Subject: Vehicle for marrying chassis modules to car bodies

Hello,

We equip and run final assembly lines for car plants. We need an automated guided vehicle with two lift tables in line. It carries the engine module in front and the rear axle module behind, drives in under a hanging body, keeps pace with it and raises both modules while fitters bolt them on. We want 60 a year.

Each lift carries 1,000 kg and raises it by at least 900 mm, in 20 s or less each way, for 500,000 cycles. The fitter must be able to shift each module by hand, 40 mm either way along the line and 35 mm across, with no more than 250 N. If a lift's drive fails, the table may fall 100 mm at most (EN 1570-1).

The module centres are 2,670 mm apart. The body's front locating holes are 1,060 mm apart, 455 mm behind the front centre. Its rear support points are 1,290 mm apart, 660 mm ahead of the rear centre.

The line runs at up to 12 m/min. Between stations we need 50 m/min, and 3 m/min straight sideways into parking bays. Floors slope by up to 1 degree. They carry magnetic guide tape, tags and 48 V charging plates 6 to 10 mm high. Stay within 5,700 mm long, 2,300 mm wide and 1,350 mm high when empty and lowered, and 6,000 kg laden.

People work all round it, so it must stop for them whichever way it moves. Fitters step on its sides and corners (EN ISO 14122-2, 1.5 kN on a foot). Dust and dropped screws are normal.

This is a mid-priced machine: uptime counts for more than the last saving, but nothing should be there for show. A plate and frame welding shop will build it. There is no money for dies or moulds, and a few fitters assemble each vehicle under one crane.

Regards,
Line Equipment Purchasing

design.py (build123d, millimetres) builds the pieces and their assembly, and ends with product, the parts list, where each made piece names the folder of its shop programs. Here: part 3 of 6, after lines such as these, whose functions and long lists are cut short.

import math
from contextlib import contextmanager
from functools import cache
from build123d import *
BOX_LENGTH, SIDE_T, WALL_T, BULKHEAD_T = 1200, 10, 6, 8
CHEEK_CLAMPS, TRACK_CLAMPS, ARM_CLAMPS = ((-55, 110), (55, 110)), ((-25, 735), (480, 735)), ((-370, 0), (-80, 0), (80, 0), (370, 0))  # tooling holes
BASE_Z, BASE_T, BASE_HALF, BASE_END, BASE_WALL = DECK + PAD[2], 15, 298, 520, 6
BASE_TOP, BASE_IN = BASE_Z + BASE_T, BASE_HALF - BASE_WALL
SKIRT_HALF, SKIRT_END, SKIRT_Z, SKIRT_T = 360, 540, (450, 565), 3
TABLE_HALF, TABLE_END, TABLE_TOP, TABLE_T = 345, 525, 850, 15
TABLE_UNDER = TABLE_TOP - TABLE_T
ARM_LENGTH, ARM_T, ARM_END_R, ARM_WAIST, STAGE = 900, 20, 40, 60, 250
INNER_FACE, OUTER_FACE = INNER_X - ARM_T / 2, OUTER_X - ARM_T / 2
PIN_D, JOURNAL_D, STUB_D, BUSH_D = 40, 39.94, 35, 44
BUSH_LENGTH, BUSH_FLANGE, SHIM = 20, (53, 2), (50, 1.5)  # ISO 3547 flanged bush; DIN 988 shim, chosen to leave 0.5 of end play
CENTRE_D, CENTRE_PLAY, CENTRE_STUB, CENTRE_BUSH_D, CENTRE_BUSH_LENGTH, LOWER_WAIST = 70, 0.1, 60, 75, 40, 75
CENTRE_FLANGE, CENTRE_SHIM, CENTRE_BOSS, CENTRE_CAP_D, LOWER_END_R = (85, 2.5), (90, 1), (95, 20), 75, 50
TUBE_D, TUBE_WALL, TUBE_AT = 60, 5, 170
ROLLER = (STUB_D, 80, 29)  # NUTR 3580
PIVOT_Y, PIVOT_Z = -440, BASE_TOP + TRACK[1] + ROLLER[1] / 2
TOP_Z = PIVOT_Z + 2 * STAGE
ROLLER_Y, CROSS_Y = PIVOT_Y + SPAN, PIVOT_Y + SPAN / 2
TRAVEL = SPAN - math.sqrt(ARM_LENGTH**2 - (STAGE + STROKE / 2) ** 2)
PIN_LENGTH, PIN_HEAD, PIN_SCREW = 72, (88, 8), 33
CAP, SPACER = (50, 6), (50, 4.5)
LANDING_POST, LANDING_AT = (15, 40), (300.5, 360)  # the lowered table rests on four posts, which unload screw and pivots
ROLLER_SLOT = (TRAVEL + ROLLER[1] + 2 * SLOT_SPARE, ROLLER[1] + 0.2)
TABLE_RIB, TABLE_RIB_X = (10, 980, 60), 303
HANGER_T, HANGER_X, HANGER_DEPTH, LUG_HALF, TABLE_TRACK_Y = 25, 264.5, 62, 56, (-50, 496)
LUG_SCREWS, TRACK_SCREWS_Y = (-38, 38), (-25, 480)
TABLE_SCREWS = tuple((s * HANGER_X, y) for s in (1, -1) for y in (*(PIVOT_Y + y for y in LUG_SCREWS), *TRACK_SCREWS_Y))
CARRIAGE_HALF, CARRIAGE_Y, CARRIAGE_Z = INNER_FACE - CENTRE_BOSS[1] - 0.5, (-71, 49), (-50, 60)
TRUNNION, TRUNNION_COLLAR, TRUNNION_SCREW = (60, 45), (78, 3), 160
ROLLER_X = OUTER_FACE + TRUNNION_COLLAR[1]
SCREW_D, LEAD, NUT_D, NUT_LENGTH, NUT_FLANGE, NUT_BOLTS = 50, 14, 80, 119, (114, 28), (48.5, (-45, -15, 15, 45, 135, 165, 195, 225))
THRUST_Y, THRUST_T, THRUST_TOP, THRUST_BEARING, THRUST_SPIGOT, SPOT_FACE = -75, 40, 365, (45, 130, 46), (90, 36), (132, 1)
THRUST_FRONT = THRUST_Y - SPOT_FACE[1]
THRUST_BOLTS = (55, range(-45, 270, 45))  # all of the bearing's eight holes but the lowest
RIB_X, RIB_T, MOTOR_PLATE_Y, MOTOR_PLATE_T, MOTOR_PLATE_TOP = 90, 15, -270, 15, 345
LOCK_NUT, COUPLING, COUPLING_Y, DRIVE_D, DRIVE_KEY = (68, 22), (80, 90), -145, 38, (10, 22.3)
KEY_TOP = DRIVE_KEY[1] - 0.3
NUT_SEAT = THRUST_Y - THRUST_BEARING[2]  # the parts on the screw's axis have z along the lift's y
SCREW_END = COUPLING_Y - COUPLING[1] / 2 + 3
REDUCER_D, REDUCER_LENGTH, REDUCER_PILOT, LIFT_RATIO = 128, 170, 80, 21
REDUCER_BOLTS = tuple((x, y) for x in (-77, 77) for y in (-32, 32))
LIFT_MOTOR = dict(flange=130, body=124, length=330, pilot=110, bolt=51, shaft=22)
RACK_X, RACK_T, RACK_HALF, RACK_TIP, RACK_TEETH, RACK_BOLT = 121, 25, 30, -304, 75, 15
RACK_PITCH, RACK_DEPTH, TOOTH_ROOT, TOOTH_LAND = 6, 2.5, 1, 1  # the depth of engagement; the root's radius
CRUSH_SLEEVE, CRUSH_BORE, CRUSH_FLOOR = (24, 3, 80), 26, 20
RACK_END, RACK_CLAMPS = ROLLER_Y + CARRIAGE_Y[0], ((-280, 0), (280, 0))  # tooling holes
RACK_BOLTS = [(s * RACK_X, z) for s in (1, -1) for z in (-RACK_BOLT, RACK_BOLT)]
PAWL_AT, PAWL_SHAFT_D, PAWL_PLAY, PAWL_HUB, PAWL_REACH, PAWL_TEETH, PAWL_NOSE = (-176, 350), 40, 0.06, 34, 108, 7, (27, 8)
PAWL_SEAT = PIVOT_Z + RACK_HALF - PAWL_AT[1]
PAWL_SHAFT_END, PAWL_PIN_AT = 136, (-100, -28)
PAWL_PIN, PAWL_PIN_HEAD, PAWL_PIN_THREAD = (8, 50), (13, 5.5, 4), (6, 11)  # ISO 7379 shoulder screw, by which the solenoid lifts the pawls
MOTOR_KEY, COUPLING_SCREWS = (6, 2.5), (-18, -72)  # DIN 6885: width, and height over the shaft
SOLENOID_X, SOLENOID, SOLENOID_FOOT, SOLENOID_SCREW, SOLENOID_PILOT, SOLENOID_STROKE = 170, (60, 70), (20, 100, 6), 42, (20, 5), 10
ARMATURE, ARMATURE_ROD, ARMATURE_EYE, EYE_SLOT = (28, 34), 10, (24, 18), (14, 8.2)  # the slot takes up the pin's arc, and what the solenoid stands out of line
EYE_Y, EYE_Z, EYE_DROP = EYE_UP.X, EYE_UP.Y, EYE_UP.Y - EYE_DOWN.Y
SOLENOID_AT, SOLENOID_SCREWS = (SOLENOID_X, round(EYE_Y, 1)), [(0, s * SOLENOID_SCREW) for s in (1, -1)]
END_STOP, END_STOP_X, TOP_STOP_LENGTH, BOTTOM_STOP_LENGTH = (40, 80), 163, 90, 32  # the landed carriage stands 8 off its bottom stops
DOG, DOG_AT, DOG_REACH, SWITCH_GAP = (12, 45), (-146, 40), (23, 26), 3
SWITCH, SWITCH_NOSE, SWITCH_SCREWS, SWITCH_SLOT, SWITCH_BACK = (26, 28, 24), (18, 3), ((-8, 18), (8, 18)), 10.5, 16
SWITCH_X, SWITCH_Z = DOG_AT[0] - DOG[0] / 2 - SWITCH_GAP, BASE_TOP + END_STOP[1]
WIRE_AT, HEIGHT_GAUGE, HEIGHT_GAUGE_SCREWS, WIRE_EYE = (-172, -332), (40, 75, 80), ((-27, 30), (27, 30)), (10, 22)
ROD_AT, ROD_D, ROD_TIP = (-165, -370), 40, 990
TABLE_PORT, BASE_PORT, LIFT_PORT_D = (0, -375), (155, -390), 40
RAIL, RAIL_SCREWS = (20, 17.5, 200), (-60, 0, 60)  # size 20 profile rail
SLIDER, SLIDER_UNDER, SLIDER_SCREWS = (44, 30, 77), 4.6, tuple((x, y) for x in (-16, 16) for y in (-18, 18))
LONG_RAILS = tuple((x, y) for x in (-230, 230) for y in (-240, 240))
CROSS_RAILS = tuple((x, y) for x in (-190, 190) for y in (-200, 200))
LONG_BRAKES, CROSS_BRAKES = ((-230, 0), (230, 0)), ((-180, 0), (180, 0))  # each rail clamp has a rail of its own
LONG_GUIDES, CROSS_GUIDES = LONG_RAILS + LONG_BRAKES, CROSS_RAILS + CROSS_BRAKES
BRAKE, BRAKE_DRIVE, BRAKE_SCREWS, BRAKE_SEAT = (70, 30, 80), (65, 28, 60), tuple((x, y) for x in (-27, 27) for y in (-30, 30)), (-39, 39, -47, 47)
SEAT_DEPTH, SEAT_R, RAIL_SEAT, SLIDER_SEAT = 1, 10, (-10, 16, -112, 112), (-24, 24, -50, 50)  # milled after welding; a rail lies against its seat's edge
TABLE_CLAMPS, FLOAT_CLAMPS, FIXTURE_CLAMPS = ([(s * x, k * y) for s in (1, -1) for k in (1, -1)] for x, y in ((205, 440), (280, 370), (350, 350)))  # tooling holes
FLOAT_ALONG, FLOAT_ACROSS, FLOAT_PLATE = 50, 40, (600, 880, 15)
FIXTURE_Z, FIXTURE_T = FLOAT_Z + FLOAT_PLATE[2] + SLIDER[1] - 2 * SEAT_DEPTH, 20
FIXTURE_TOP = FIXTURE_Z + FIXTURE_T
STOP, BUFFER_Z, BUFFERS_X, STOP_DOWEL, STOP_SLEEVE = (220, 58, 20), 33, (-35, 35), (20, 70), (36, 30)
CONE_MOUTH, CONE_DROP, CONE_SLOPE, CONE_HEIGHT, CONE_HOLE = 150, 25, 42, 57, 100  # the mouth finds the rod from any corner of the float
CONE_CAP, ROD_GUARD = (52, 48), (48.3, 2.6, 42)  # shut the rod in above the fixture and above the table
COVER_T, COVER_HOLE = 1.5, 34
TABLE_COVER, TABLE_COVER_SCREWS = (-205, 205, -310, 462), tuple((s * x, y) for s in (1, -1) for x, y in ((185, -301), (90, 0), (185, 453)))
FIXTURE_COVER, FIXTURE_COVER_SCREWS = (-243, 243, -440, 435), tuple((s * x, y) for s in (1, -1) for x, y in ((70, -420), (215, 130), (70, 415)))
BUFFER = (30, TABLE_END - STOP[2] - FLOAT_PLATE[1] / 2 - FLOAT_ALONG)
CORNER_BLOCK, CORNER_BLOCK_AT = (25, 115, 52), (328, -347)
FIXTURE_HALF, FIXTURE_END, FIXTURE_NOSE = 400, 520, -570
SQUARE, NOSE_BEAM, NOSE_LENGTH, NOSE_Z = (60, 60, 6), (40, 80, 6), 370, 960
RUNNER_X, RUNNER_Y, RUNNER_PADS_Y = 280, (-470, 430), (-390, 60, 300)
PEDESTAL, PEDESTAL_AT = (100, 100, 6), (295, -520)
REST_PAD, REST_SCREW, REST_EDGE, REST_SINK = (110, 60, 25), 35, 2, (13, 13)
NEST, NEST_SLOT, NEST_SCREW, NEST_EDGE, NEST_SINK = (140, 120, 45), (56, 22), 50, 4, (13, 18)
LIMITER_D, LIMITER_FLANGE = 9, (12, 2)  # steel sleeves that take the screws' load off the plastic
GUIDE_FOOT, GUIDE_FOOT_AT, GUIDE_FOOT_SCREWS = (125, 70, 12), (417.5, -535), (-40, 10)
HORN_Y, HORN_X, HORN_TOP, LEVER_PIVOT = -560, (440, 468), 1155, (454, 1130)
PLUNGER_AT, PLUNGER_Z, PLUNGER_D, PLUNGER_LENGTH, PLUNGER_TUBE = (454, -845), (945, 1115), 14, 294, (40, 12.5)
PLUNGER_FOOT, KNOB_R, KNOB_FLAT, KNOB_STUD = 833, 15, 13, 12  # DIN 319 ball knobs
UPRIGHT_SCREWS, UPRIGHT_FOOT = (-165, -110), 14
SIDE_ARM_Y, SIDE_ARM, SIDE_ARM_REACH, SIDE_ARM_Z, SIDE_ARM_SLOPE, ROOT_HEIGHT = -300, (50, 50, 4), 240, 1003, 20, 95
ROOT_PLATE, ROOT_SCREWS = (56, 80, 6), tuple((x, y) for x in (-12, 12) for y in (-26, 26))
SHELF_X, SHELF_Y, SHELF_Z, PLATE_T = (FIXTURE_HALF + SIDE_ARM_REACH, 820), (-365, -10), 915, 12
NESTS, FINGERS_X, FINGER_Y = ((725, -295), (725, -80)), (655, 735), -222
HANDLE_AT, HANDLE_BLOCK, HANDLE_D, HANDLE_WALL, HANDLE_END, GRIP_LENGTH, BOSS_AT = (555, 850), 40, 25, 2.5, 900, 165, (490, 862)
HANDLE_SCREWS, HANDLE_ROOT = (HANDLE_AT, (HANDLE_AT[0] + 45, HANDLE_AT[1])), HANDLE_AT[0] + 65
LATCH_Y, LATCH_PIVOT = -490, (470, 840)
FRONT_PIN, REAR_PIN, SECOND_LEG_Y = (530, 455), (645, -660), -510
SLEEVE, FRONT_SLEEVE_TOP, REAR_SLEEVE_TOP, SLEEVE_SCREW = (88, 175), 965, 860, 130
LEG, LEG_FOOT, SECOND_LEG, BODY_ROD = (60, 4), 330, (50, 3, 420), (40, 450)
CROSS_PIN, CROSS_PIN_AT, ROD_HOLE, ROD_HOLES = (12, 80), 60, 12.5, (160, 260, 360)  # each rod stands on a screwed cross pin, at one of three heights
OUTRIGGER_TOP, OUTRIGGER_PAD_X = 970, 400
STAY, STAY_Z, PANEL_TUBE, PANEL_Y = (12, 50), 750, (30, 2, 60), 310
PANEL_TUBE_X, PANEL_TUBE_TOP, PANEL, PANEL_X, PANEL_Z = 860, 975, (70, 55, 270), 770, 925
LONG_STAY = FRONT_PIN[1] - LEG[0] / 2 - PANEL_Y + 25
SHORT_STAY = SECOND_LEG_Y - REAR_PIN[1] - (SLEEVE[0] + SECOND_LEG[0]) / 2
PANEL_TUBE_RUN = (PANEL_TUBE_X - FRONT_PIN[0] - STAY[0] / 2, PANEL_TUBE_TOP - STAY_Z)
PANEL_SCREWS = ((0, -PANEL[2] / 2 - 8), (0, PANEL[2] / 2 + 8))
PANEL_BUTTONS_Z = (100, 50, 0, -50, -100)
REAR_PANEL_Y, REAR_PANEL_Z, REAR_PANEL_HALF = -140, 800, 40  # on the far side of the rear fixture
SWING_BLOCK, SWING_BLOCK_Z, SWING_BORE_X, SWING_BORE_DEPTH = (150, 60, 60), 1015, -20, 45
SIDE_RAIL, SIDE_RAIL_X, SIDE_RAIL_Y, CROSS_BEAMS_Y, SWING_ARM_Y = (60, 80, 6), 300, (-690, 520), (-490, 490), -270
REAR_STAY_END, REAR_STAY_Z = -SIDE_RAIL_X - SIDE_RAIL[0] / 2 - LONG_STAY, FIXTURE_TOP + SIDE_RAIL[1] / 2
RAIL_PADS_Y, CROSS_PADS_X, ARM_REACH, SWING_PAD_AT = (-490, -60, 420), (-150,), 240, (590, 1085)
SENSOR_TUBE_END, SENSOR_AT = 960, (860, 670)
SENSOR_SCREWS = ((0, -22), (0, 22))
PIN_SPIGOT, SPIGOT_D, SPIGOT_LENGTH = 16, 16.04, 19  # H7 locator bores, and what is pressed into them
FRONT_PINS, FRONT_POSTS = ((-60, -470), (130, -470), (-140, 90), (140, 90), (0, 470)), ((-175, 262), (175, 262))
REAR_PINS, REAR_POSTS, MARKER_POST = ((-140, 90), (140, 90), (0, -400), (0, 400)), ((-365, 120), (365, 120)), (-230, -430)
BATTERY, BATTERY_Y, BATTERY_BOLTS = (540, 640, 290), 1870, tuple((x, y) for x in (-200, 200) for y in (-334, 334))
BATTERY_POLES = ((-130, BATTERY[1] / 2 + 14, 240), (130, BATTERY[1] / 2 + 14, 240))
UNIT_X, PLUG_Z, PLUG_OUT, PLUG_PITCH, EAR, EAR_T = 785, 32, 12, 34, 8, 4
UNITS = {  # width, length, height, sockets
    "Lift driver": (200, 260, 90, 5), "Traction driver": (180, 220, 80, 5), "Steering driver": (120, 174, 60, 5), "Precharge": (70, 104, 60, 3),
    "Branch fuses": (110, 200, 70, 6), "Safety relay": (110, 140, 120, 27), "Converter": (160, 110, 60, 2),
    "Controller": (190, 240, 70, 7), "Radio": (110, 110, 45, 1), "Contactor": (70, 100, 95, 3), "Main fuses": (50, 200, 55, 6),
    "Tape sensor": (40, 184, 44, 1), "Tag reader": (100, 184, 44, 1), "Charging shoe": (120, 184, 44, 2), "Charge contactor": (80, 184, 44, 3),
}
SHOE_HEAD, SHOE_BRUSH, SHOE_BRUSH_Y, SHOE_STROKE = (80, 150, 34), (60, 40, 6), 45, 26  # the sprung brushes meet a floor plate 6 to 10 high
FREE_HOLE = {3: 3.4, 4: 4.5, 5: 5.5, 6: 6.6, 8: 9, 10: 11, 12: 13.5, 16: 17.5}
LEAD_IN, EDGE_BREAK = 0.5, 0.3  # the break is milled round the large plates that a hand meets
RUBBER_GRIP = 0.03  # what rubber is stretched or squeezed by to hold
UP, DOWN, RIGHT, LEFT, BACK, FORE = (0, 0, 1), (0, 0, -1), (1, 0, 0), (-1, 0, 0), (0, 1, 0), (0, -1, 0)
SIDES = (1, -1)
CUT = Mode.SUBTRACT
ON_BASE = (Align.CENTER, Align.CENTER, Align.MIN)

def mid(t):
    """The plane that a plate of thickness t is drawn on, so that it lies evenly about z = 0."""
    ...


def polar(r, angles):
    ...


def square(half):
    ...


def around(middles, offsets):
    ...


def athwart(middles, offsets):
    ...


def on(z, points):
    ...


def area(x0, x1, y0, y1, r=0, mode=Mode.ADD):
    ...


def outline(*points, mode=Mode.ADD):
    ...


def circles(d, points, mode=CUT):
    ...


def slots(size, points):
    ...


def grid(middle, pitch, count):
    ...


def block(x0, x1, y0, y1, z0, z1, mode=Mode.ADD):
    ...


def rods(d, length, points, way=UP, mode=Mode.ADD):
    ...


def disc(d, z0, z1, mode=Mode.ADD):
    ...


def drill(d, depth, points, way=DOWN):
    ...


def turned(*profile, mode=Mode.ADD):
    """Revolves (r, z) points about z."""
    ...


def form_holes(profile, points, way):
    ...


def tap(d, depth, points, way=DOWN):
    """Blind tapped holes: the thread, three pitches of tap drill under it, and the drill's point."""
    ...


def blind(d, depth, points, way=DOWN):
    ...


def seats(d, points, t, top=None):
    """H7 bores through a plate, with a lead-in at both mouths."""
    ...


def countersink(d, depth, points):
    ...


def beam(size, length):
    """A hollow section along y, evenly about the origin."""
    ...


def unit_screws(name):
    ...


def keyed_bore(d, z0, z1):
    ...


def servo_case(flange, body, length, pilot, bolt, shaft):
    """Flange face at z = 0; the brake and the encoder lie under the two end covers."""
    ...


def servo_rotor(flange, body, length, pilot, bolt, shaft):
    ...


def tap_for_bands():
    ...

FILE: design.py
def pipe(d, wall, length):
    with BuildPart() as part:
        with BuildSketch():
            Circle(d / 2)
            Circle(d / 2 - wall, mode=CUT)
        extrude(amount=length)
    return part.part


def make_cross_tube():
    return pipe(TUBE_D, TUBE_WALL, 2 * INNER_FACE)


def flanged_bush(inside, outside, length, flange_size):
    r, bore, (collar, t) = outside / 2 + 0.04, inside / 2, flange_size
    end = t - length
    with BuildPart() as part:
        turned((bore, end), (r - 0.5, end), (r, end + 1.2), (r, 0), (collar / 2, 0), (collar / 2, t), (bore + 0.8, t), (bore, t - 0.8))
    return part.part


def make_pivot_bush():
    return flanged_bush(PIN_D, BUSH_D, BUSH_LENGTH, BUSH_FLANGE)


def make_centre_bush():
    return flanged_bush(CENTRE_D, CENTRE_BUSH_D, CENTRE_BUSH_LENGTH, CENTRE_FLANGE)


def make_centre_shim():
    return pipe(CENTRE_SHIM[0], (CENTRE_SHIM[0] - CENTRE_D - 0.2) / 2, CENTRE_SHIM[1])


def make_pivot_shim():
    return pipe(SHIM[0], (SHIM[0] - PIN_D - 0.2) / 2, SHIM[1])


def scissor_shaft(stub, journal=JOURNAL_D, stub_d=STUB_D):
    r, s, end = journal / 2, stub_d / 2 - 0.01, OUTER_FACE + stub - 0.5
    half = [(0, end), (s - 1, end), (s, end - 1), (s, OUTER_FACE), (r - 0.5, OUTER_FACE), (r, OUTER_FACE - 1)]
    with BuildPart() as part:
        turned(*half, *[(x, -z) for x, z in half[::-1]])
        for side in SIDES:
            tap(12, 22, [(0, 0, side * end)], (0, 0, -side))
    return part.part


def make_scissor_shaft():
    return scissor_shaft(ARM_T)


def make_centre_shaft():
    return scissor_shaft(ARM_T, CENTRE_D - CENTRE_PLAY, CENTRE_STUB)


def make_roller_shaft():
    return scissor_shaft(ARM_T + ROLLER[2])


def make_track_roller():
    bore, d, w = ROLLER
    with BuildPart() as part:
        side = [(bore / 2, 0.6), (bore / 2 + 0.6, 0), (25, 0), (25, 1), (d / 2 - 1, 1), (d / 2, 2)]
        turned(*side, *[(r, w - z) for r, z in side[::-1]])
    return part.part


def make_pin_spacer():
    return pipe(*SPACER, HANGER_X - HANGER_T / 2 - OUTER_FACE)


def make_trunnion():
    """z = 0 at the carriage's end face."""
    seat, r, collar, s = TRUNNION[0] / 2 + 0.03, (CENTRE_D - CENTRE_PLAY) / 2, TRUNNION_COLLAR[0] / 2, STUB_D / 2 - 0.01
    journal, shoulder = OUTER_FACE - CARRIAGE_HALF, ROLLER_X - CARRIAGE_HALF
    end = shoulder + ROLLER[2] - 0.5
    with BuildPart() as part:
        turned((0, -TRUNNION[1]), (seat - 1, -TRUNNION[1]), (seat, 3 - TRUNNION[1]), (seat, 0), (r - LEAD_IN, 0), (r, 1), (r, journal), (collar, journal), (collar, shoulder),
               (s, shoulder), (s, end - 1), (s - 1, end), (0, end))
        tap(12, 22, [(0, 0, end)])
    return part.part


def make_carriage():
    half, (front, back), (low, top) = CARRIAGE_HALF, CARRIAGE_Y, CARRIAGE_Z
    with BuildPart() as part:
        block(-half, half, front, back, low, top)
        r, c, t = NUT_D / 2, LEAD_IN, back - front
        form_holes([(0, 0), (r + c, 0), (r, c), (r, t), (0, t)], [(0, back, 0)], FORE)
        tap(8, 20, [(x, back, z) for x, z in polar(*NUT_BOLTS)], FORE)
        drill(FREE_HOLE[16], t, [(x, back, z) for x, z in RACK_BOLTS], FORE)
        drill(CRUSH_BORE, t - CRUSH_FLOOR, [(x, back, z) for x, z in RACK_BOLTS], FORE)
        for s in SIDES:
            drill(TRUNNION[0], TRUNNION[1] + 0.5, [(s * half, 0, 0)], (-s, 0, 0))
        for y, way in ((front, BACK), (back, FORE)):
            tap(DOG[0], 28, [(DOG_AT[0], y, DOG_AT[1])], way)
        drill(8, top, [(s * TRUNNION_SCREW, 0, top) for s in SIDES])
    return part.part


def make_crush_sleeve():
    """Soft steel tube under a rack bolt's head. It is upset when the pawls catch a fall, and is then renewed."""
    return pipe(*CRUSH_SLEEVE)


def end_stop(length, way):
    """The carriage meets its face at y = 0."""
    w, h = END_STOP
    with BuildPart() as part:
        block(-w / 2, w / 2, 0, way * length, 0, h)
        tap(4, 10, [(END_STOP_X + SWITCH_X - v, way * SWITCH_BACK + u, h) for u, v in SWITCH_SCREWS])
    return part.part


def make_top_stop():
    return end_stop(TOP_STOP_LENGTH, -1)


def make_bottom_stop():
    return end_stop(BOTTOM_STOP_LENGTH, 1)


def make_landing_post():
    with BuildPart() as part:
        Box(*LANDING_POST, TABLE_UNDER - TABLE_RIB[2] - SKIRT_Z[1], align=ON_BASE)
    return part.part


def key(z0, z1):
    block(0.02 - DRIVE_KEY[0] / 2, DRIVE_KEY[0] / 2 - 0.02, -KEY_TOP, 0, z0, z1)


def make_ball_screw():
    with BuildPart() as part:
        disc(SCREW_D, THRUST_Y + THRUST_SPIGOT[1], ROLLER_Y + 82)
        disc(THRUST_BEARING[0], NUT_SEAT - LOCK_NUT[1] - 2, THRUST_Y + THRUST_SPIGOT[1])
        disc(DRIVE_D, SCREW_END, NUT_SEAT)
        key(SCREW_END + 3, COUPLING_Y - 3)
    return part.part


def make_ball_nut():
    d, t = NUT_FLANGE
    with BuildPart() as part:
        with BuildSketch():
            Circle(d / 2)
            Rectangle(2 * d, 90, mode=Mode.INTERSECT)
            circles(FREE_HOLE[8], polar(*NUT_BOLTS))
        extrude(amount=t)
        disc(NUT_D - 0.04, -NUT_LENGTH, 0)
        disc(SCREW_D + 0.1, -NUT_LENGTH, t, CUT)
    return part.part


def make_thrust_bearing():
    (_, d, w), r, l = THRUST_BEARING, THRUST_SPIGOT[0] / 2 - 0.005, THRUST_SPIGOT[1]
    with BuildPart() as part:
        turned((35.05, l), (r - 1, l), (r, l - 1), (r, 0), (d / 2, 0), (d / 2, -w), (35.05, -w), (35.05, 12 - w), (40.05, 17 - w), (40.05, -17), (35.05, -12))
        drill(FREE_HOLE[8], w, on(0, polar(THRUST_BOLTS[0], range(0, 360, 45))))
    return part.part


def make_thrust_bearing_inner():
    (bore, _, w), l = THRUST_BEARING, THRUST_SPIGOT[1]
    with BuildPart() as part:
        turned((bore / 2, l), (35, l), (35, -12.05), (40, -17.05), (40, 17.05 - w), (35, 12.05 - w), (35, -w), (bore / 2, -w))
    return part.part


def make_lock_nut():
    d, w = LOCK_NUT
    with BuildPart() as part:
        disc(d, -w, 0)
        disc(THRUST_BEARING[0], -w, 0, CUT)
        with PolarLocations(d / 2, 4):
            Box(5, 6, 2 * w, mode=CUT)
    return part.part


def make_coupling():
    d, l = COUPLING
    with BuildPart() as part:
        turned((DRIVE_D / 2, 0), (d / 2, 0), (d / 2, -35), (d / 2 - 3, -35), (d / 2 - 3, 35 - l), (d / 2, 35 - l), (d / 2, -l), (DRIVE_D / 2, -l))
        block(-DRIVE_KEY[0] / 2, DRIVE_KEY[0] / 2, -DRIVE_KEY[1], 0, -l, 0, CUT)
        drill(8, d / 2, [(0, -d / 2, z) for z in COUPLING_SCREWS], BACK)
    return part.part


def make_lift_reducer():
    """Output flange at z = 0, motor flange at +z."""
    flange_size = LIFT_MOTOR["flange"]
    with BuildPart() as part:
        with BuildSketch():
            RectangleRounded(176, 96, 10)
            circles(FREE_HOLE[8], REDUCER_BOLTS)
        extrude(amount=12)
        disc(REDUCER_PILOT - 0.04, -6, 0)
        disc(REDUCER_D, 12, REDUCER_LENGTH - 25)
        with BuildSketch(Plane.XY.offset(REDUCER_LENGTH - 25)):
            RectangleRounded(flange_size, flange_size, 8)
        extrude(amount=25)
        disc(LIFT_MOTOR["pilot"], REDUCER_LENGTH - 4, REDUCER_LENGTH, CUT)
        disc(45.1, -6, REDUCER_LENGTH - 19.8, CUT)
        disc(36.1, 0, REDUCER_LENGTH, CUT)
        drill(8, 18, on(REDUCER_LENGTH, square(LIFT_MOTOR["bolt"])))
    return part.part


def make_lift_reducer_output():
    end = MOTOR_PLATE_Y - SCREW_END + 6
    with BuildPart() as part:
        disc(45, -6, 80)
        disc(DRIVE_D, end, -6)
        key(end + 3, end + 39)
    return part.part


def make_lift_reducer_input():
    with BuildPart() as part:
        disc(45, 80.2, REDUCER_LENGTH - 20)
        disc(36, REDUCER_LENGTH - 20, REDUCER_LENGTH - 6)
        keyed_bore(LIFT_MOTOR["shaft"], REDUCER_LENGTH - 43, REDUCER_LENGTH)
    return part.part


def make_lift_motor():
    return servo_case(**LIFT_MOTOR)


def make_lift_rotor():
    return servo_rotor(**LIFT_MOTOR)


def make_thrust_block():
    """The bearing's face and bore are cut in the welded base, in one set-up with the reducer's bore and the roller tracks."""
    with BuildPart() as part:
        with BuildSketch(mid(THRUST_T)):
            area(-RIB_X - RIB_T, RIB_X + RIB_T, BASE_TOP - PIVOT_Z, THRUST_TOP - PIVOT_Z)
            circles(FREE_HOLE[8], polar(*THRUST_BOLTS))
            circles(THRUST_SPIGOT[0], [(0, 0)])
        extrude(amount=THRUST_T)
        drill(*SPOT_FACE, [(0, 0, THRUST_T / 2)])
    return part.part


def make_motor_plate():
    with BuildPart() as part:
        with BuildSketch(mid(MOTOR_PLATE_T)):
            area(-RIB_X, RIB_X, BASE_TOP - PIVOT_Z, MOTOR_PLATE_TOP - PIVOT_Z)
            circles(8, REDUCER_BOLTS)
        extrude(amount=MOTOR_PLATE_T)
        seats(REDUCER_PILOT, [(0, 0)], MOTOR_PLATE_T)
    return part.part


def make_drive_rib():
    (y, z), front = PAWL_AT, BASE_WALL - BASE_END
    with BuildPart() as part:
        with BuildSketch(mid(RIB_T)):
            outline((front, BASE_TOP), (THRUST_FRONT, BASE_TOP), (THRUST_FRONT, THRUST_TOP), (y + 50, z + 48), (y - 35, z + 48), (MOTOR_PLATE_Y, MOTOR_PLATE_TOP), (front, BASE_TOP + 50))
        extrude(amount=RIB_T)
        seats(PAWL_SHAFT_D, [PAWL_AT], RIB_T)
    return part.part


def tooth_gap():
    """An upright flank down from the origin, a round root, and a ramp of 45 degrees."""
    width = RACK_PITCH - TOOTH_LAND
    with BuildSketch() as gap:
        outline((0, 0), (0, -width), (width, 0))
        fillet(gap.vertices().sort_by(Axis.Y)[0], TOOTH_ROOT)
    return gap.sketch


def cut_teeth(places):
    gap = tooth_gap()
    with BuildSketch(mid(RACK_T)) as gaps:
        with Locations(*places):
            add(gap)
    extrude(gaps.sketch, RACK_T, mode=CUT)


def rack_blank(stock=0):
    """x along the lift's y, origin on the screw's level. stock: what the mill takes off its top and its end."""
    with BuildPart() as part:
        block(RACK_TIP, RACK_END + stock, -RACK_HALF, RACK_HALF + stock, -RACK_T / 2, RACK_T / 2)
    return part.part


def make_arrester_rack():
    blank = rack_blank()
    with BuildPart() as part:
        add(blank)
        cut_teeth([Pos(RACK_TIP + k * RACK_PITCH, RACK_HALF) for k in range(1, RACK_TEETH + 1)])
        drill(FREE_HOLE[8], RACK_T, on(RACK_T / 2, RACK_CLAMPS))
        tap(16, 34, [(RACK_END, z, 0) for z in (-RACK_BOLT, RACK_BOLT)], LEFT)
    return part.part

def make_rack_rest():
    with BuildPart() as part:
        Box(RACK_T, 60, PIVOT_Z - RACK_HALF - BASE_TOP - 1, align=ON_BASE)
    return part.part


def pawl_blank(stock=0):
    """As it lies in the rack, with its nose on three lands or more, so that the tips stay off the roots. stock: what the mill takes off the nose and the tips."""
    z, r, nose = PAWL_SEAT, PAWL_HUB, -PAWL_REACH - PAWL_NOSE[0]
    first, tips = -PAWL_REACH - 2, z - RACK_DEPTH - stock
    last = first + PAWL_TEETH * RACK_PITCH
    with BuildPart() as part:
        with BuildSketch(mid(RACK_T)):
            Circle(r)
            outline((nose, z - stock), (first, z - stock), (first, tips), (last, tips), (last, z), (0, 4 - r), (0, r), (-20, r), (nose, z + PAWL_NOSE[1]))
            area(-20, 12, 0, r)
            Circle(PAWL_SHAFT_D / 2, mode=CUT)
        extrude(amount=RACK_T)
    return part.part


def make_pawl():
    blank = pawl_blank()
    with BuildPart() as part:
        add(blank)
        cut_teeth([Pos(k * RACK_PITCH - PAWL_REACH, PAWL_SEAT - RACK_DEPTH) * Rot(0, 0, 180) for k in range(PAWL_TEETH + 1)])
        seats(PAWL_SHAFT_D, [(0, 0)], RACK_T)
        drill(8, 20, [(0, PAWL_HUB, 0)], FORE)
        drill(PAWL_PIN_THREAD[0], RACK_T, [(*PAWL_PIN_AT, RACK_T / 2)])
    return part.part


def make_pawl_shaft():
    r, end = (PAWL_SHAFT_D - PAWL_PLAY) / 2, PAWL_SHAFT_END
    with BuildPart() as part:
        turned((0, -end), (r - 1, -end), (r, 1 - end), (r, end - 1), (r - 1, end), (0, end))
    return part.part


def make_pawl_pin():
    """z = 0 at its shoulder."""
    (d, length), (head, height, key_size), thread = PAWL_PIN, PAWL_PIN_HEAD, PAWL_PIN_THREAD
    top = length + height
    with BuildPart() as part:
        turned(*shank(*thread), (thread[0] / 2, 0), (d / 2, 0), (d / 2, length), (head / 2, length), (head / 2, top), (0, top))
        hex_socket(key_size, top, 0.6 * height)
    return part.part


def make_solenoid():
    """Stands upright on the base plate, located by its pilot."""
    (d, h), (w, l, t), (pilot, depth) = SOLENOID, SOLENOID_FOOT, SOLENOID_PILOT
    r = pilot / 2 - 0.15
    with BuildPart() as part:
        turned((0, -depth), (r - 1, -depth), (r, 1 - depth), (r, 0), (d / 2, 0), (d / 2, h), (0, h))
        Box(w, l, t, align=ON_BASE)
        drill(FREE_HOLE[4], t, on(t, SOLENOID_SCREWS))
        disc(ARMATURE[0] + 0.1, t, t + SOLENOID_STROKE + ARMATURE[1], CUT)
        disc(ARMATURE_ROD + 0.1, t, h, CUT)
    return part.part


def make_solenoid_shaft():
    """The armature, pulled up against its pole, with its push rod and slotted eye."""
    low, eye, (l, h) = SOLENOID_FOOT[2] + SOLENOID_STROKE, EYE_Z - BASE_TOP, ARMATURE_EYE
    with BuildPart() as part:
        disc(ARMATURE[0], low, low + ARMATURE[1])
        disc(ARMATURE_ROD, low, eye - h / 2)
        with BuildSketch(Plane.YZ.offset(-ARMATURE_ROD / 2)):
            area(-l / 2, l / 2, eye - h / 2, eye + h / 2, 4)
            slots(EYE_SLOT, [(0, eye)])
        extrude(amount=ARMATURE_ROD)
    return part.part


def make_limit_switch():
    """Its sensing face lies at y = 0."""
    w, l, h = SWITCH
    with BuildPart() as part:
        with BuildSketch():
            area(-w / 2, w / 2, SWITCH_NOSE[1], l)
            with Locations(*SWITCH_SCREWS):
                SlotOverall(SWITCH_SLOT, FREE_HOLE[4], rotation=90, mode=CUT)
        extrude(amount=h)
        rods(*SWITCH_NOSE, [(0, 0, h / 2)], BACK)
    return part.part


def make_height_encoder():
    """Origin under the wire's outlet."""
    w, l, h = HEIGHT_GAUGE
    with BuildPart() as part:
        with BuildSketch(Plane.YZ.offset(-w / 2)):
            area(-10, l - 10, 0, h - 10, 4)
        extrude(amount=w)
        disc(10, h - 10, h)
        block(-w / 2 - 13, w / 2 + 13, 18, 42, 0, EAR_T)
        drill(FREE_HOLE[4], EAR_T, on(EAR_T, HEIGHT_GAUGE_SCREWS))
    return part.part


def make_wire_anchor():
    with BuildPart() as part:
        with BuildSketch():
            RegularPolygon(WIRE_EYE[0] / 2, 6, major_radius=False)
        extrude(amount=8)
        disc(6, 8, WIRE_EYE[1])
        disc(5, -10, 0)
    return part.part


def make_centring_rod():
    r, top = ROD_D / 2, ROD_TIP - BASE_TOP
    with BuildPart() as part:
        turned((0, 0), (r - 1, 0), (r, 1), (r, top - 30), (5, top), (0, top))
        tap(16, 28, [(0, 0, 0)], UP)
    return part.part


def make_table_lug():
    """Origin on the pin's axis."""
    top = TABLE_UNDER - TOP_Z
    with BuildPart() as part:
        with BuildSketch(mid(HANGER_T)):
            area(-LUG_HALF, LUG_HALF, 12 - HANGER_DEPTH, top)
            circles(8, [(s * PIN_SCREW, 0) for s in SIDES])
        extrude(amount=HANGER_T)
        seats(PIN_D, [(0, 0)], HANGER_T)
        tap(10, 18, [(y, top, 0) for y in LUG_SCREWS], FORE)
    return part.part


def make_table_track():
    with BuildPart() as part:
        with BuildSketch(mid(HANGER_T)):
            area(*TABLE_TRACK_Y, TOP_Z - HANGER_DEPTH, TABLE_UNDER)
            slots(ROLLER_SLOT, [(ROLLER_Y - TRAVEL / 2, TOP_Z)])
            circles(FREE_HOLE[8], TRACK_CLAMPS)
        extrude(amount=HANGER_T)
        tap(10, 18, [(y, TABLE_UNDER, 0) for y in TRACK_SCREWS_Y], FORE)
    return part.part


# ================================================================ table and float
def guide_seats(guides, seat):
    """(x0, x1, y0, y1) of the milled seats of a set of rails or sliders."""
    x0, x1, y0, y1 = seat if guides[0] in LONG_GUIDES else (*seat[2:], *seat[:2])
    return [(x + x0, x + x1, y + y0, y + y1) for x, y in guides]


def mill_seats(guides, seat, z):
    with BuildSketch(Plane.XY.offset(z)) as pockets:
        for pocket in guide_seats(guides, seat):
            area(*pocket, SEAT_R)
    extrude(pockets.sketch, SEAT_DEPTH, both=True, mode=CUT)


def make_table_plate():
    with BuildPart() as part:
        with BuildSketch():
            Rectangle(2 * TABLE_HALF, 2 * TABLE_END)
            for y0, y1 in ((-290, -40), (40, 440)):
                area(-185, 185, y0, y1, 30, CUT)
            circles(ROD_D + 2, [ROD_AT])  # steadies the rod while the vehicle brakes
            circles(LIFT_PORT_D, [TABLE_PORT])
            circles(5, [WIRE_AT, *TABLE_COVER_SCREWS, *around(LONG_GUIDES, [(0, y) for y in RAIL_SCREWS])])
            circles(FREE_HOLE[8], TABLE_CLAMPS)
        extrude(amount=TABLE_T)
        mill_seats(LONG_GUIDES, RAIL_SEAT, TABLE_T)
        countersink(10, TABLE_T, on(TABLE_T, TABLE_SCREWS))
        tap_for_bands()
    return part.part


def make_table_cover():
    with BuildPart() as part:
        with BuildSketch():
            area(*TABLE_COVER, 5)
            circles(FREE_HOLE[5], TABLE_COVER_SCREWS)
        extrude(amount=COVER_T)
    return part.part


def make_rod_guard():
    return pipe(*ROD_GUARD)


def make_table_rib():
    with BuildPart() as part:
        Box(*TABLE_RIB, align=ON_BASE)
    return part.part


def make_stop_block():
    l, h, t = STOP
    with BuildPart() as part:
        with BuildSketch(mid(t)):
            area(-l / 2, l / 2, 0, h)
            for s in SIDES:
                area(s * l / 2 - 30, s * l / 2 + 30, BUFFER_Z - 14, BUFFER_Z + 14, 4, CUT)
            circles(12, [(0, BUFFER_Z)])
            circles(8, [(x, BUFFER_Z) for x in BUFFERS_X])
        extrude(amount=t)
        for s in SIDES:
            tap(10, 20, [(s * (l / 2 - 30), BUFFER_Z, 0)], (-s, 0, 0))
    return part.part


def make_buffer():
    with BuildPart() as part:
        disc(BUFFER[0], 0, BUFFER[1])
        disc(8, -STOP[2], 0)
    return part.part


def make_corner_block():
    with BuildPart() as part:
        Box(*CORNER_BLOCK, align=ON_BASE)
    return part.part


def rail_section(play, mode=Mode.ADD):
    w, h = RAIL[0] / 2 + play, RAIL[1] + play
    right = [(w, 0), (w, 7), (w - 2.5, 9.5 - play), (w - 2.5, 11.5 - play), (w, 14 - play), (w, h)]
    outline(*right, *[(-x, z) for x, z in right[::-1]], mode=mode)


def make_guide_rail():
    with BuildPart() as part:
        with BuildSketch(Plane.XZ.offset(-RAIL[2] / 2)):
            rail_section(0)
        extrude(amount=RAIL[2])
        drill(6, RAIL[1], [(0, y, RAIL[1]) for y in RAIL_SCREWS])
        drill(9.5, 8.5, [(0, y, RAIL[1]) for y in RAIL_SCREWS])
    return part.part


def rail_block(size, play):
    w, h, l = size
    with BuildSketch(Plane.XZ.offset(-l / 2)) as section:
        area(-w / 2, w / 2, SLIDER_UNDER, h)
        rail_section(play, CUT)
    extrude(section.sketch, l)


def make_guide_slider():
    with BuildPart() as part:
        rail_block(SLIDER, 0.03)
        drill(5, 8, on(SLIDER[1], SLIDER_SCREWS))
    return part.part


def make_rail_clamp():
    """Its gear motor lies beside the jaws, and shuts them by an eccentric."""
    w, h, l = BRAKE_DRIVE
    with BuildPart() as part:
        rail_block(BRAKE, 0)
        block(BRAKE[0] / 2, BRAKE[0] / 2 + w, -l / 2, l / 2, SLIDER_UNDER, h)
        drill(6, 14, on(BRAKE[1], BRAKE_SCREWS))
    return part.part


def make_float_plate():
    (w, l, t), (x, y), room = FLOAT_PLATE, ROD_AT, ROD_D / 2 + 8
    with BuildPart() as part:
        with BuildSketch():
            RectangleRounded(w, l, 15)
            for y0, y1 in ((-160, -45), (45, 160), (245, 400)):
                area(-180, 180, y0, y1, 25, CUT)
            slots((STOP_SLEEVE[0] + 2 * FLOAT_ACROSS, STOP_SLEEVE[0] + 2), [(0, 0)])
            area(x - room, x + room, -l, y + FLOAT_ALONG + room, 20, CUT)  # clears the rod's guard all along the float
            area(-70, 70, TABLE_PORT[1] - 40, TABLE_PORT[1] + 100, 30, CUT)
            circles(5, around(CROSS_GUIDES, [(x, 0) for x in RAIL_SCREWS]))
            circles(FREE_HOLE[8], FLOAT_CLAMPS)
        extrude(amount=t)
        mill_seats(LONG_RAILS, SLIDER_SEAT, 0)
        mill_seats(LONG_BRAKES, BRAKE_SEAT, 0)
        mill_seats(CROSS_GUIDES, RAIL_SEAT, t)
        countersink(5, t, on(t, around(LONG_RAILS, SLIDER_SCREWS)))
        countersink(6, t, on(t, around(LONG_BRAKES, BRAKE_SCREWS)))
    return part.part


def make_centring_cone():
    bore, mouth, spigot = ROD_D / 2 + 0.25, CONE_MOUTH / 2, CONE_HOLE / 2 - 0.3
    with BuildPart() as part:
        turned((mouth, 0), (mouth + 3, 0), (mouth + 3, CONE_DROP), (spigot, CONE_DROP), (spigot, CONE_HEIGHT), (bore, CONE_HEIGHT), (bore, CONE_SLOPE))
    return part.part


def make_cone_cap():
    r, h, bore = CONE_CAP[0] / 2, CONE_CAP[1], ROD_D / 2 + 1
    with BuildPart() as part:
        turned((bore, 0), (r, 0), (r, h - 3), (r - 3, h), (0, h), (0, h - 5), (bore, h - 5))
    return part.part


# ================================================================ fixtures
def fixture_plate(nose, pins, tapped):
    with BuildPart() as part:
        with BuildSketch():
            area(-FIXTURE_HALF, FIXTURE_HALF, nose, FIXTURE_END)
            if tapped:
                area(-480, 480, nose, nose + GUIDE_FOOT[1])
                circles(8, tapped)
            for x0, x1, y0, y1 in ((-110, 110, -350, -45), (-110, 110, 45, 365), (-235, -125, -160, -45), (125, 235, -160, -45), (125, 235, -430, -245), (125, 235, 295, 425), (-235, -125, 295, 425)):
                area(x0, x1, y0, y1, 25, CUT)
            circles(CONE_HOLE, [ROD_AT])
            circles(5, FIXTURE_COVER_SCREWS)
            circles(FREE_HOLE[8], FIXTURE_CLAMPS)
        extrude(amount=FIXTURE_T)
        mill_seats(CROSS_RAILS, SLIDER_SEAT, 0)
        mill_seats(CROSS_BRAKES, BRAKE_SEAT, 0)
        seats(STOP_DOWEL[0], [(0, 0)], FIXTURE_T, FIXTURE_T)
        seats(PIN_SPIGOT, pins, FIXTURE_T, FIXTURE_T)
        countersink(5, FIXTURE_T, on(FIXTURE_T, athwart(CROSS_RAILS, SLIDER_SCREWS)))
        countersink(6, FIXTURE_T, on(FIXTURE_T, athwart(CROSS_BRAKES, BRAKE_SCREWS)))
    return part.part


def horn_screws(side):
    return [(side * (GUIDE_FOOT_AT[0] + x), GUIDE_FOOT_AT[1] + 14) for x in GUIDE_FOOT_SCREWS]


def make_front_fixture_plate():
    return fixture_plate(FIXTURE_NOSE, FRONT_PINS + FRONT_POSTS, horn_screws(1) + horn_screws(-1))


def make_rear_fixture_plate():
    return fixture_plate(-FIXTURE_END, REAR_PINS + REAR_POSTS + (MARKER_POST,), [])


def make_fixture_cover():
    """One sheet serves both fixtures: it clears the cone, the dowel and the locators of either."""
    (x0, x1, y0, y1), (x, y), room = FIXTURE_COVER, ROD_AT, CONE_HOLE / 2 + 8
    locators = sorted({(u, v) for u, v in FRONT_PINS + FRONT_POSTS + REAR_PINS if y0 < v < y1})
    with BuildPart() as part:
        with BuildSketch():
            area(x0, x1, y0, y1, 5)
            area(x0 - room, x + room, y0 - room, y + room, room, CUT)
            circles(COVER_HOLE, [(0, 0), *locators])
            circles(FREE_HOLE[5], FIXTURE_COVER_SCREWS)
        extrude(amount=COVER_T)
    return part.part


def tapped_beam(size, length, top=(), side=()):
    """A hollow section along y with M6 holes in its top and in its +x face."""
    with BuildPart() as part:
        beam(size, length)
        if top:
            drill(6, size[2], [(0, y, size[1] / 2) for y in top])
        if side:
            drill(6, size[2], [(size[0] / 2, y, 0) for y in side], LEFT)
    return part.part


def pairs(middles, half, shift=0):
    return [y - shift + s * half for y in middles for s in SIDES]


def make_nose_beam():
    return tapped_beam(NOSE_BEAM, NOSE_LENGTH, UPRIGHT_SCREWS)


def make_runner():
    return tapped_beam(SQUARE, RUNNER_Y[1] - RUNNER_Y[0], pairs(RUNNER_PADS_Y, REST_SCREW, sum(RUNNER_Y) / 2))


def make_pedestal():
    with BuildPart() as part:
        beam(PEDESTAL, PEDESTAL[0])
        drill(6, PEDESTAL[2], [(s * REST_SCREW, 0, PEDESTAL[1] / 2) for s in SIDES])
    return part.part


def make_side_rail():
    return tapped_beam(SIDE_RAIL, SIDE_RAIL_Y[1] - SIDE_RAIL_Y[0], pairs(RAIL_PADS_Y, REST_SCREW, sum(SIDE_RAIL_Y) / 2))


def make_cross_beam():
    return tapped_beam(SQUARE, 2 * SIDE_RAIL_X - SIDE_RAIL[0], pairs(CROSS_PADS_X, REST_SCREW), pairs([0], NEST_SCREW))


def make_axle_arm():
    return tapped_beam(SQUARE, ARM_REACH)


def make_arm_root():
    with BuildPart() as part:
        beam(SQUARE, ROOT_HEIGHT)
        drill(6, SQUARE[2], on(SQUARE[1] / 2, ROOT_SCREWS))
    return part.part


def make_root_plate():
    w, h, t = ROOT_PLATE
    with BuildPart() as part:
        with BuildSketch():
            RectangleRounded(w, h, 4)
            circles(FREE_HOLE[6], ROOT_SCREWS)
        extrude(amount=t)
    return part.part


def make_side_arm():
    """Along y, mitred at both ends to stand upright at its slope."""
    length = SIDE_ARM_REACH / math.cos(math.radians(SIDE_ARM_SLOPE))
    with BuildPart() as part:
        beam(SIDE_ARM, length + 60)
        for s in SIDES:
            split(bisect_by=Plane((0, s * length / 2, 0), z_dir=Vector(0, -s, 0).rotate(Axis.X, SIDE_ARM_SLOPE)), keep=Keep.TOP)
    return part.part


def profile(t, *points, holes=()):
    """A plate cut to an outline, with through holes as (d, points)."""
    with BuildPart() as part:
        with BuildSketch(mid(t)):
            outline(*points)
            for d, spots in holes:
                circles(d, spots)
        extrude(amount=t)
    return part.part


def make_side_bracket():
    slope = math.radians(SIDE_ARM_SLOPE)
    under, x = SIDE_ARM_Z - SIDE_ARM[1] / 2 / math.cos(slope), SHELF_X[0]
    return profile(PLATE_T, (FIXTURE_HALF, FIXTURE_Z), (430, 905), (445, 850), (476, 818), (734, 822), (856, 854), (856, 887), (760, 887), (740, SHELF_Z), (x, SHELF_Z),
                   (x, under - SIDE_ARM_REACH * math.tan(slope)), (FIXTURE_HALF, under), holes=[(10, [*HANDLE_SCREWS, BOSS_AT])])


def make_shelf():
    (x0, x1), (y0, y1) = SHELF_X, SHELF_Y
    return profile(PLATE_T, (x0, y0), (x1 - 20, y0), (x1, y0 + 20), (x1, y1 - 20), (x1 - 20, y1), (x0, y1), holes=[(6, around(NESTS, [(s * NEST_SCREW, 0) for s in SIDES]))])


def make_finger():
    return profile(PLATE_T, (-14, 0), (14, 0), (14, 60), (42, 150), (18, 156), (-14, 64))


def make_wedge():
    return profile(20, (-80, 0), (80, 0), (80, 75), (55, 75), (-80, 12))


def make_back_stop():
    return profile(20, (-60, 0), (60, 0), (60, 90), (52, 98), (-52, 98), (-60, 90))


def make_pedestal_gusset():
    return profile(8, (0, 25), (10, 25), (85, 95), (85, PEDESTAL[1]), (0, PEDESTAL[1]))


def make_upright():
    with BuildPart() as part:
        with BuildSketch(mid(20)):
            outline((-185, 0), (-30, 0), (-30, 80), (-40, 150), (-58, 150), (-66, 70), (-92, 40), (-92, UPRIGHT_FOOT), (-185, UPRIGHT_FOOT))
        extrude(amount=20)
        drill(FREE_HOLE[6], UPRIGHT_FOOT, [(x, 0, 0) for x in UPRIGHT_SCREWS], BACK)
    return part.part


def make_horn_foot():
    with BuildPart() as part:
        with BuildSketch(mid(GUIDE_FOOT[2])):
            with Locations(GUIDE_FOOT_AT):
                RectangleRounded(*GUIDE_FOOT[:2], 4)
            circles(FREE_HOLE[8], horn_screws(1))
        extrude(amount=GUIDE_FOOT[2])
    return part.part


def make_horn():
    foot, (x0, x1) = FIXTURE_TOP + GUIDE_FOOT[2], HORN_X
    return profile(PLATE_T, (360, foot), (x1, foot), (x1, HORN_TOP), (x0, HORN_TOP), (x0, foot + 105), (360, foot + 15), holes=[(10, [LEVER_PIVOT])])


def make_swing_lever():
    return profile(PLATE_T, (575, 905), (548, 895), (440, 1120), (425, 1145), (385, 1140), (378, 1165), (410, 1185), (445, 1178), (472, 1145), holes=[(FREE_HOLE[10], [LEVER_PIVOT])])


def make_plunger_arm():
    """x along the lift's y."""
    y0, y1, z = PLUNGER_AT[1] + PLUNGER_TUBE[0] / 2, HORN_Y - PLATE_T / 2, FIXTURE_TOP + GUIDE_FOOT[2]
    return profile(PLATE_T, (y0, z + 15), (y1, z + 1), (y1, z + 40), (y0, z + 45))


def make_plunger_tube():
    with BuildPart() as part:
        add(pipe(*PLUNGER_TUBE, PLUNGER_Z[1] - PLUNGER_Z[0]))
        drill(8, PLUNGER_TUBE[0] / 2, [(PLUNGER_TUBE[0] / 2, 0, 100)], LEFT)
    return part.part


def make_plunger():
    with BuildPart() as part:
        turned((0, 0), (PLUNGER_D / 2 - 1, 0), (PLUNGER_D / 2, 1), (PLUNGER_D / 2, PLUNGER_LENGTH - 1), (PLUNGER_D / 2 - 1, PLUNGER_LENGTH), (0, PLUNGER_LENGTH))
        tap(8, KNOB_STUD + 3, [(0, 0, PLUNGER_LENGTH)])
        tap(8, KNOB_STUD + 3, [(0, 0, 0)], UP)
    return part.part


def make_ball_knob():
    """z = 0 at the flat under the ball."""
    with BuildPart() as part:
        with Locations((0, 0, KNOB_FLAT)):
            Sphere(KNOB_R)
        split(bisect_by=Plane.XY)
        disc(8, -KNOB_STUD, 0)
    return part.part


def make_handle_block():
    half, length = (HANDLE_SCREWS[1][0] - HANDLE_AT[0]) / 2, HANDLE_ROOT - HANDLE_AT[0] + HANDLE_BLOCK / 2
    with BuildPart() as part:
        Box(length, HANDLE_BLOCK, HANDLE_BLOCK)
        with Locations((-half, 0), (half, 0)):
            Hole(FREE_HOLE[10] / 2)
    return part.part


def make_handle():
    return pipe(HANDLE_D, HANDLE_WALL, HANDLE_END - HANDLE_ROOT)


def make_grip():
    r, bore = HANDLE_D / 2, HANDLE_D / 2 * (1 - RUBBER_GRIP)
    with BuildPart() as part:
        turned((bore, -GRIP_LENGTH), (r + 4, -GRIP_LENGTH), (r + 4.5, -GRIP_LENGTH / 2), (r + 4, 3), (r, 7), (0, 7), (0, 0), (bore, 0))
    return part.part


def make_latch_bracket():
    return profile(20, (FIXTURE_HALF, FIXTURE_TOP), (FIXTURE_HALF, FIXTURE_Z - 5), (420, 905), (420, 790), (520, 815), (520, 855), (450, 890), (450, FIXTURE_TOP), holes=[(10, [LATCH_PIVOT])])


def make_latch_lever():
    return profile(8, (452, 852), (478, 862), (548, 680), (528, 672), holes=[(FREE_HOLE[10], [LATCH_PIVOT])])


def make_outrigger():
    x = FRONT_PIN[0] - SLEEVE[0] / 2
    with BuildPart() as part:
        with BuildSketch(mid(20)):
            outline((250, FIXTURE_TOP), (FIXTURE_HALF, FIXTURE_TOP), (FIXTURE_HALF, FIXTURE_Z - 5), (430, 900), (x, 850), (x, OUTRIGGER_TOP), (250, OUTRIGGER_TOP))
        extrude(amount=20)
        tap(6, 10, [(OUTRIGGER_PAD_X + s * REST_SCREW, OUTRIGGER_TOP, 0) for s in SIDES], FORE)
    return part.part


def make_leg_bracket():
    x, top = REAR_PIN[0] - SLEEVE[0] / 2, FIXTURE_TOP + SIDE_RAIL[1] - SQUARE[1]
    return profile(PLATE_T, (420, top), (545, top), (535, 880), (x, REAR_SLEEVE_TOP - 5), (x, 725), (552, 725), (462, 787), (420, 841))


def make_swing_bracket():
    x = SIDE_RAIL_X + SIDE_RAIL[0] / 2 + ARM_REACH
    return profile(20, (x, 860), (700, 860), (700, 910), (615, 910), (615, 1010), (680, 1050), (655, 1110), (520, 1175), (500, 1140), (520, 1060), (x, 1035), holes=[(6, [(SWING_PAD_AT[0] + s * REST_SCREW, SWING_PAD_AT[1]) for s in SIDES])])


def make_pin_sleeve():
    r, l, bore = SLEEVE[0] / 2, SLEEVE[1], BODY_ROD[0] / 2 + 0.25
    with BuildPart() as part:
        turned((bore, -l), (LEG[0] / 2 + 5, -l), (r, 14 - l), (r, -1), (r - 1, 0), (bore, 0))
        drill(10, r, [(0, -r, -SLEEVE_SCREW)], BACK)
        drill(CROSS_PIN[0], 2 * r, [(0, -r, -CROSS_PIN_AT)], BACK)
    return part.part


def make_front_leg():
    return pipe(*LEG, FRONT_SLEEVE_TOP - SLEEVE[1] - LEG_FOOT)


def make_rear_leg():
    return pipe(*LEG, REAR_SLEEVE_TOP - SLEEVE[1] - LEG_FOOT)


def make_second_leg():
    return pipe(*SECOND_LEG)


def rubber_plug(d, wall, *head):
    r = (d / 2 - wall) * (1 + RUBBER_GRIP)
    with BuildPart() as part:
        turned((0, -20), (r - 2, -20), (r, -16), (r, 0), *head)
    return part.part


def make_leg_knob():
    return rubber_plug(*SECOND_LEG[:2], (30, 0), (30, 40), (20, 52), (0, 52))


def make_tube_plug():
    r = PANEL_TUBE[0] / 2
    return rubber_plug(*PANEL_TUBE[:2], (r, 0), (r - 1, 4), (0, 4))


def make_body_rod():
    r, l = BODY_ROD[0] / 2, BODY_ROD[1]
    with BuildPart() as part:
        turned((0, -l), (r - 1, -l), (r, 1 - l), (r, -1), (r - 1, 0), (0, 0))
        blind(PIN_SPIGOT, 23, [(0, 0, 0)])
        drill(ROD_HOLE, 2 * r, [(0, -r, -z - (ROD_HOLE - CROSS_PIN[0]) / 2) for z in ROD_HOLES], BACK)
    return part.part


def locator(*shape):
    """A turned locator on a spigot that is pressed into an H7 bore; z = 0 at its shoulder."""
    r, l = SPIGOT_D / 2, SPIGOT_LENGTH
    with BuildPart() as part:
        turned((0, -l), (r - 1, -l), (r, 2 - l), (r, 0), *shape)
    return part.part


def make_body_pin():
    return locator((26, 0), (26, 14), (18, 24), (18, 36), (9, 44), (9, 64), (3, 78), (0, 78))


def make_locating_pin():
    return locator((15, 0), (15, 110), (8, 110), (8, 132), (2, 146), (0, 146))


def make_guide_post():
    return locator((12, 0), (12, 176), (8, 186), (0, 186))


def make_swing_block():
    l, w, h = SWING_BLOCK
    with BuildPart() as part:
        Box(l, w, h, align=ON_BASE)
        drill(BODY_ROD[0] + 0.5, SWING_BORE_DEPTH, [(SWING_BORE_X, 0, 0)], UP)
        drill(10, w / 2, [(SWING_BORE_X, -w / 2, h / 2)], BACK)
        tap(6, 10, [(SWING_BORE_X + s * REST_SCREW, 0, h) for s in SIDES])
    return part.part


def make_rest_pad():
    l, w, h = REST_PAD
    with BuildPart() as part:
        Box(l, w, h, align=ON_BASE)
        chamfer(part.edges().group_by(Axis.Z)[-1], REST_EDGE)
        with Locations(*[(s * REST_SCREW, 0, h) for s in SIDES]):
            CounterBoreHole(LIMITER_D / 2, REST_SINK[0] / 2, REST_SINK[1])
    return part.part


def make_nest():
    l, w, h = NEST
    with BuildPart() as part:
        Box(l, w, h, align=ON_BASE)
        chamfer(part.edges().group_by(Axis.Z)[-1], NEST_EDGE)
        block(-NEST_SLOT[0] / 2, NEST_SLOT[0] / 2, -w, w, h - NEST_SLOT[1], h, CUT)
        with Locations(*[(s * NEST_SCREW, 0, h) for s in SIDES]):
            CounterBoreHole(LIMITER_D / 2, NEST_SINK[0] / 2, NEST_SINK[1])
    return part.part


def limiter(length):
    r, bore, (flange_d, t) = LIMITER_D / 2 - 0.05, 3.3, LIMITER_FLANGE
    with BuildPart() as part:
        turned((bore, 0), (r, 0), (r, length), (flange_d / 2, length), (flange_d / 2, length + t), (bore, length + t))
    return part.part


def make_pad_sleeve():
    return limiter(REST_PAD[2] - REST_SINK[1])


def make_nest_sleeve():
    return limiter(NEST[2] - NEST_SINK[1])


def stay(length):
    with BuildPart() as part:
        Box(STAY[0], length, STAY[1])
    return part.part


def make_long_stay():
    return stay(LONG_STAY)


def make_short_stay():
    return stay(SHORT_STAY)


def make_panel_tube():
    d, wall, radius = PANEL_TUBE
    out, rise = PANEL_TUBE_RUN
    with BuildPart() as part:
        with BuildLine():
            FilletPolyline((0, 0, 0), (out, 0, 0), (out, 0, rise), radius=radius)
        with BuildSketch(Plane.YZ):
            Circle(d / 2)
            Circle(d / 2 - wall, mode=CUT)
        sweep()
    return part.part


def make_panel_plate():
    low = STAY_Z + PANEL_TUBE[0] / 2 - PANEL_Z
    return profile(WALL_T, (-95, low), (25, low), (25, PANEL[2] / 2 + 18), (-95, PANEL[2] / 2 + 18), holes=[(5, PANEL_SCREWS)])


def make_rear_panel_plate():
    x, low, top = REAR_PANEL_HALF, -PANEL[2] / 2 - 18, REAR_STAY_Z + STAY[1] / 2 - REAR_PANEL_Z
    return profile(WALL_T, (-x, low), (x, low), (x, top), (-x, top), holes=[(5, PANEL_SCREWS)])


def make_lift_panel():
    """Its back at z = 0, upright along y."""
    w, d, h = PANEL
    with BuildPart() as part:
        with BuildSketch():
            RectangleRounded(w, h, 5)
        extrude(amount=d)
        block(-12, 12, -h / 2 - 15, h / 2 + 15, 0, 3)
        drill(FREE_HOLE[5], 3, on(3, PANEL_SCREWS))
        rods(36, 4, [(0, y, d) for y in PANEL_BUTTONS_Z])
        drill(28, 10, [(0, y, d + 4) for y in PANEL_BUTTONS_Z])
    return part.part


def make_panel_button():
    with BuildPart() as part:
        turned((0, -6), (14, -6), (14, 9), (11, 12), (0, 12))
    return part.part


def make_sensor_tube():
    return pipe(*PANEL_TUBE[:2], SENSOR_TUBE_END - REAR_PIN[0] - STAY[0] / 2)


def make_sensor_plate():
    top = STAY_Z - PANEL_TUBE[0] / 2 - SENSOR_AT[1]
    return profile(WALL_T, (-38, -70), (38, -70), (38, top), (-38, top), holes=[(FREE_HOLE[5], SENSOR_SCREWS)])


def make_tracking_sensor():
    """Its lens, on -y, looks up at the target on the body's hanger."""
    with BuildPart() as part:
        block(-20, 115, -32, 32, 0, 50)
        rods(24, 14, [(115, 0, 25)], RIGHT)
        rods(24, 6, [(85, -32, 32)], FORE)
        drill(5, 12, on(0, SENSOR_SCREWS), UP)
    return part.part


# ================================================================ supply and controls
def socket_rows(name):
    return math.ceil(UNITS[name][3] / 9)


def sockets(name):
    (w, _, _, count), rows = UNITS[name], socket_rows(name)
    return [(-w / 2 - PLUG_OUT, (k // rows - (count / rows - 1) / 2) * PLUG_PITCH / rows, PLUG_Z + k % rows * PLUG_PITCH) for k in range(count)]


def make_unit(name):
    """A bought control unit on its two ears, with its keyed sockets on -x."""
    w, l, h, _ = UNITS[name]
    with BuildPart() as part:
        with BuildSketch():
            RectangleRounded(w, l, 4)
        extrude(amount=h)
        block(-12, 12, -l / 2 - 2 * EAR, l / 2 + 2 * EAR, 0, EAR_T)
        drill(FREE_HOLE[4], EAR_T, on(EAR_T, unit_screws(name)))
        with Locations(*[(x + PLUG_OUT / 2, y, z) for x, y, z in sockets(name)]):
            Box(PLUG_OUT, 28 / socket_rows(name), 24)
        if "driver" in name or name == "Converter":
            with Locations(*[(x, 0, h) for x, _ in grid((0, 0), (16, 0), (int(w // 16) - 1, 1))]):
                Box(10, l, 30, mode=CUT)
    return part.part


def shoe_head_z():
    return UNITS["Charging shoe"][2] - SHOE_BRUSH[2] - SHOE_HEAD[2]


def make_charging_shoe():
    case, (w, l, _) = make_unit("Charging shoe"), SHOE_HEAD
    with BuildPart() as part:
        add(case)
        block(-w / 2 - 0.05, w / 2 + 0.05, -l / 2 - 0.05, l / 2 + 0.05, shoe_head_z(), UNITS["Charging shoe"][2], CUT)
    return part.part


def make_shoe_head():
    with BuildPart() as part:
        Box(*SHOE_HEAD, align=ON_BASE)
    return part.part

def make_shoe_brush():
    with BuildPart() as part:
        Box(*SHOE_BRUSH, align=ON_BASE)
        chamfer(part.edges().group_by(Axis.Z)[-1], 3)
    return part.part


def make_battery():
    w, l, h = BATTERY
    with BuildPart() as part:
        Box(w, l, h, align=ON_BASE)
        block(8 - w / 2, w / 2 - 8, 8 - l / 2, l / 2 - 8, h - 12, h, CUT)
        with Locations(*on(h - 12, grid((0, 0), (104, 78), (5, 8)))):
            Box(96, 70, 8, align=ON_BASE)
        block(-w / 2 + 40, w / 2 - 40, -l / 2 - 28, l / 2 + 28, 0, 5)
        drill(FREE_HOLE[6], 5, on(5, BATTERY_BOLTS))
        rods(22, 14, BATTERY_POLES, FORE)
    return part.part
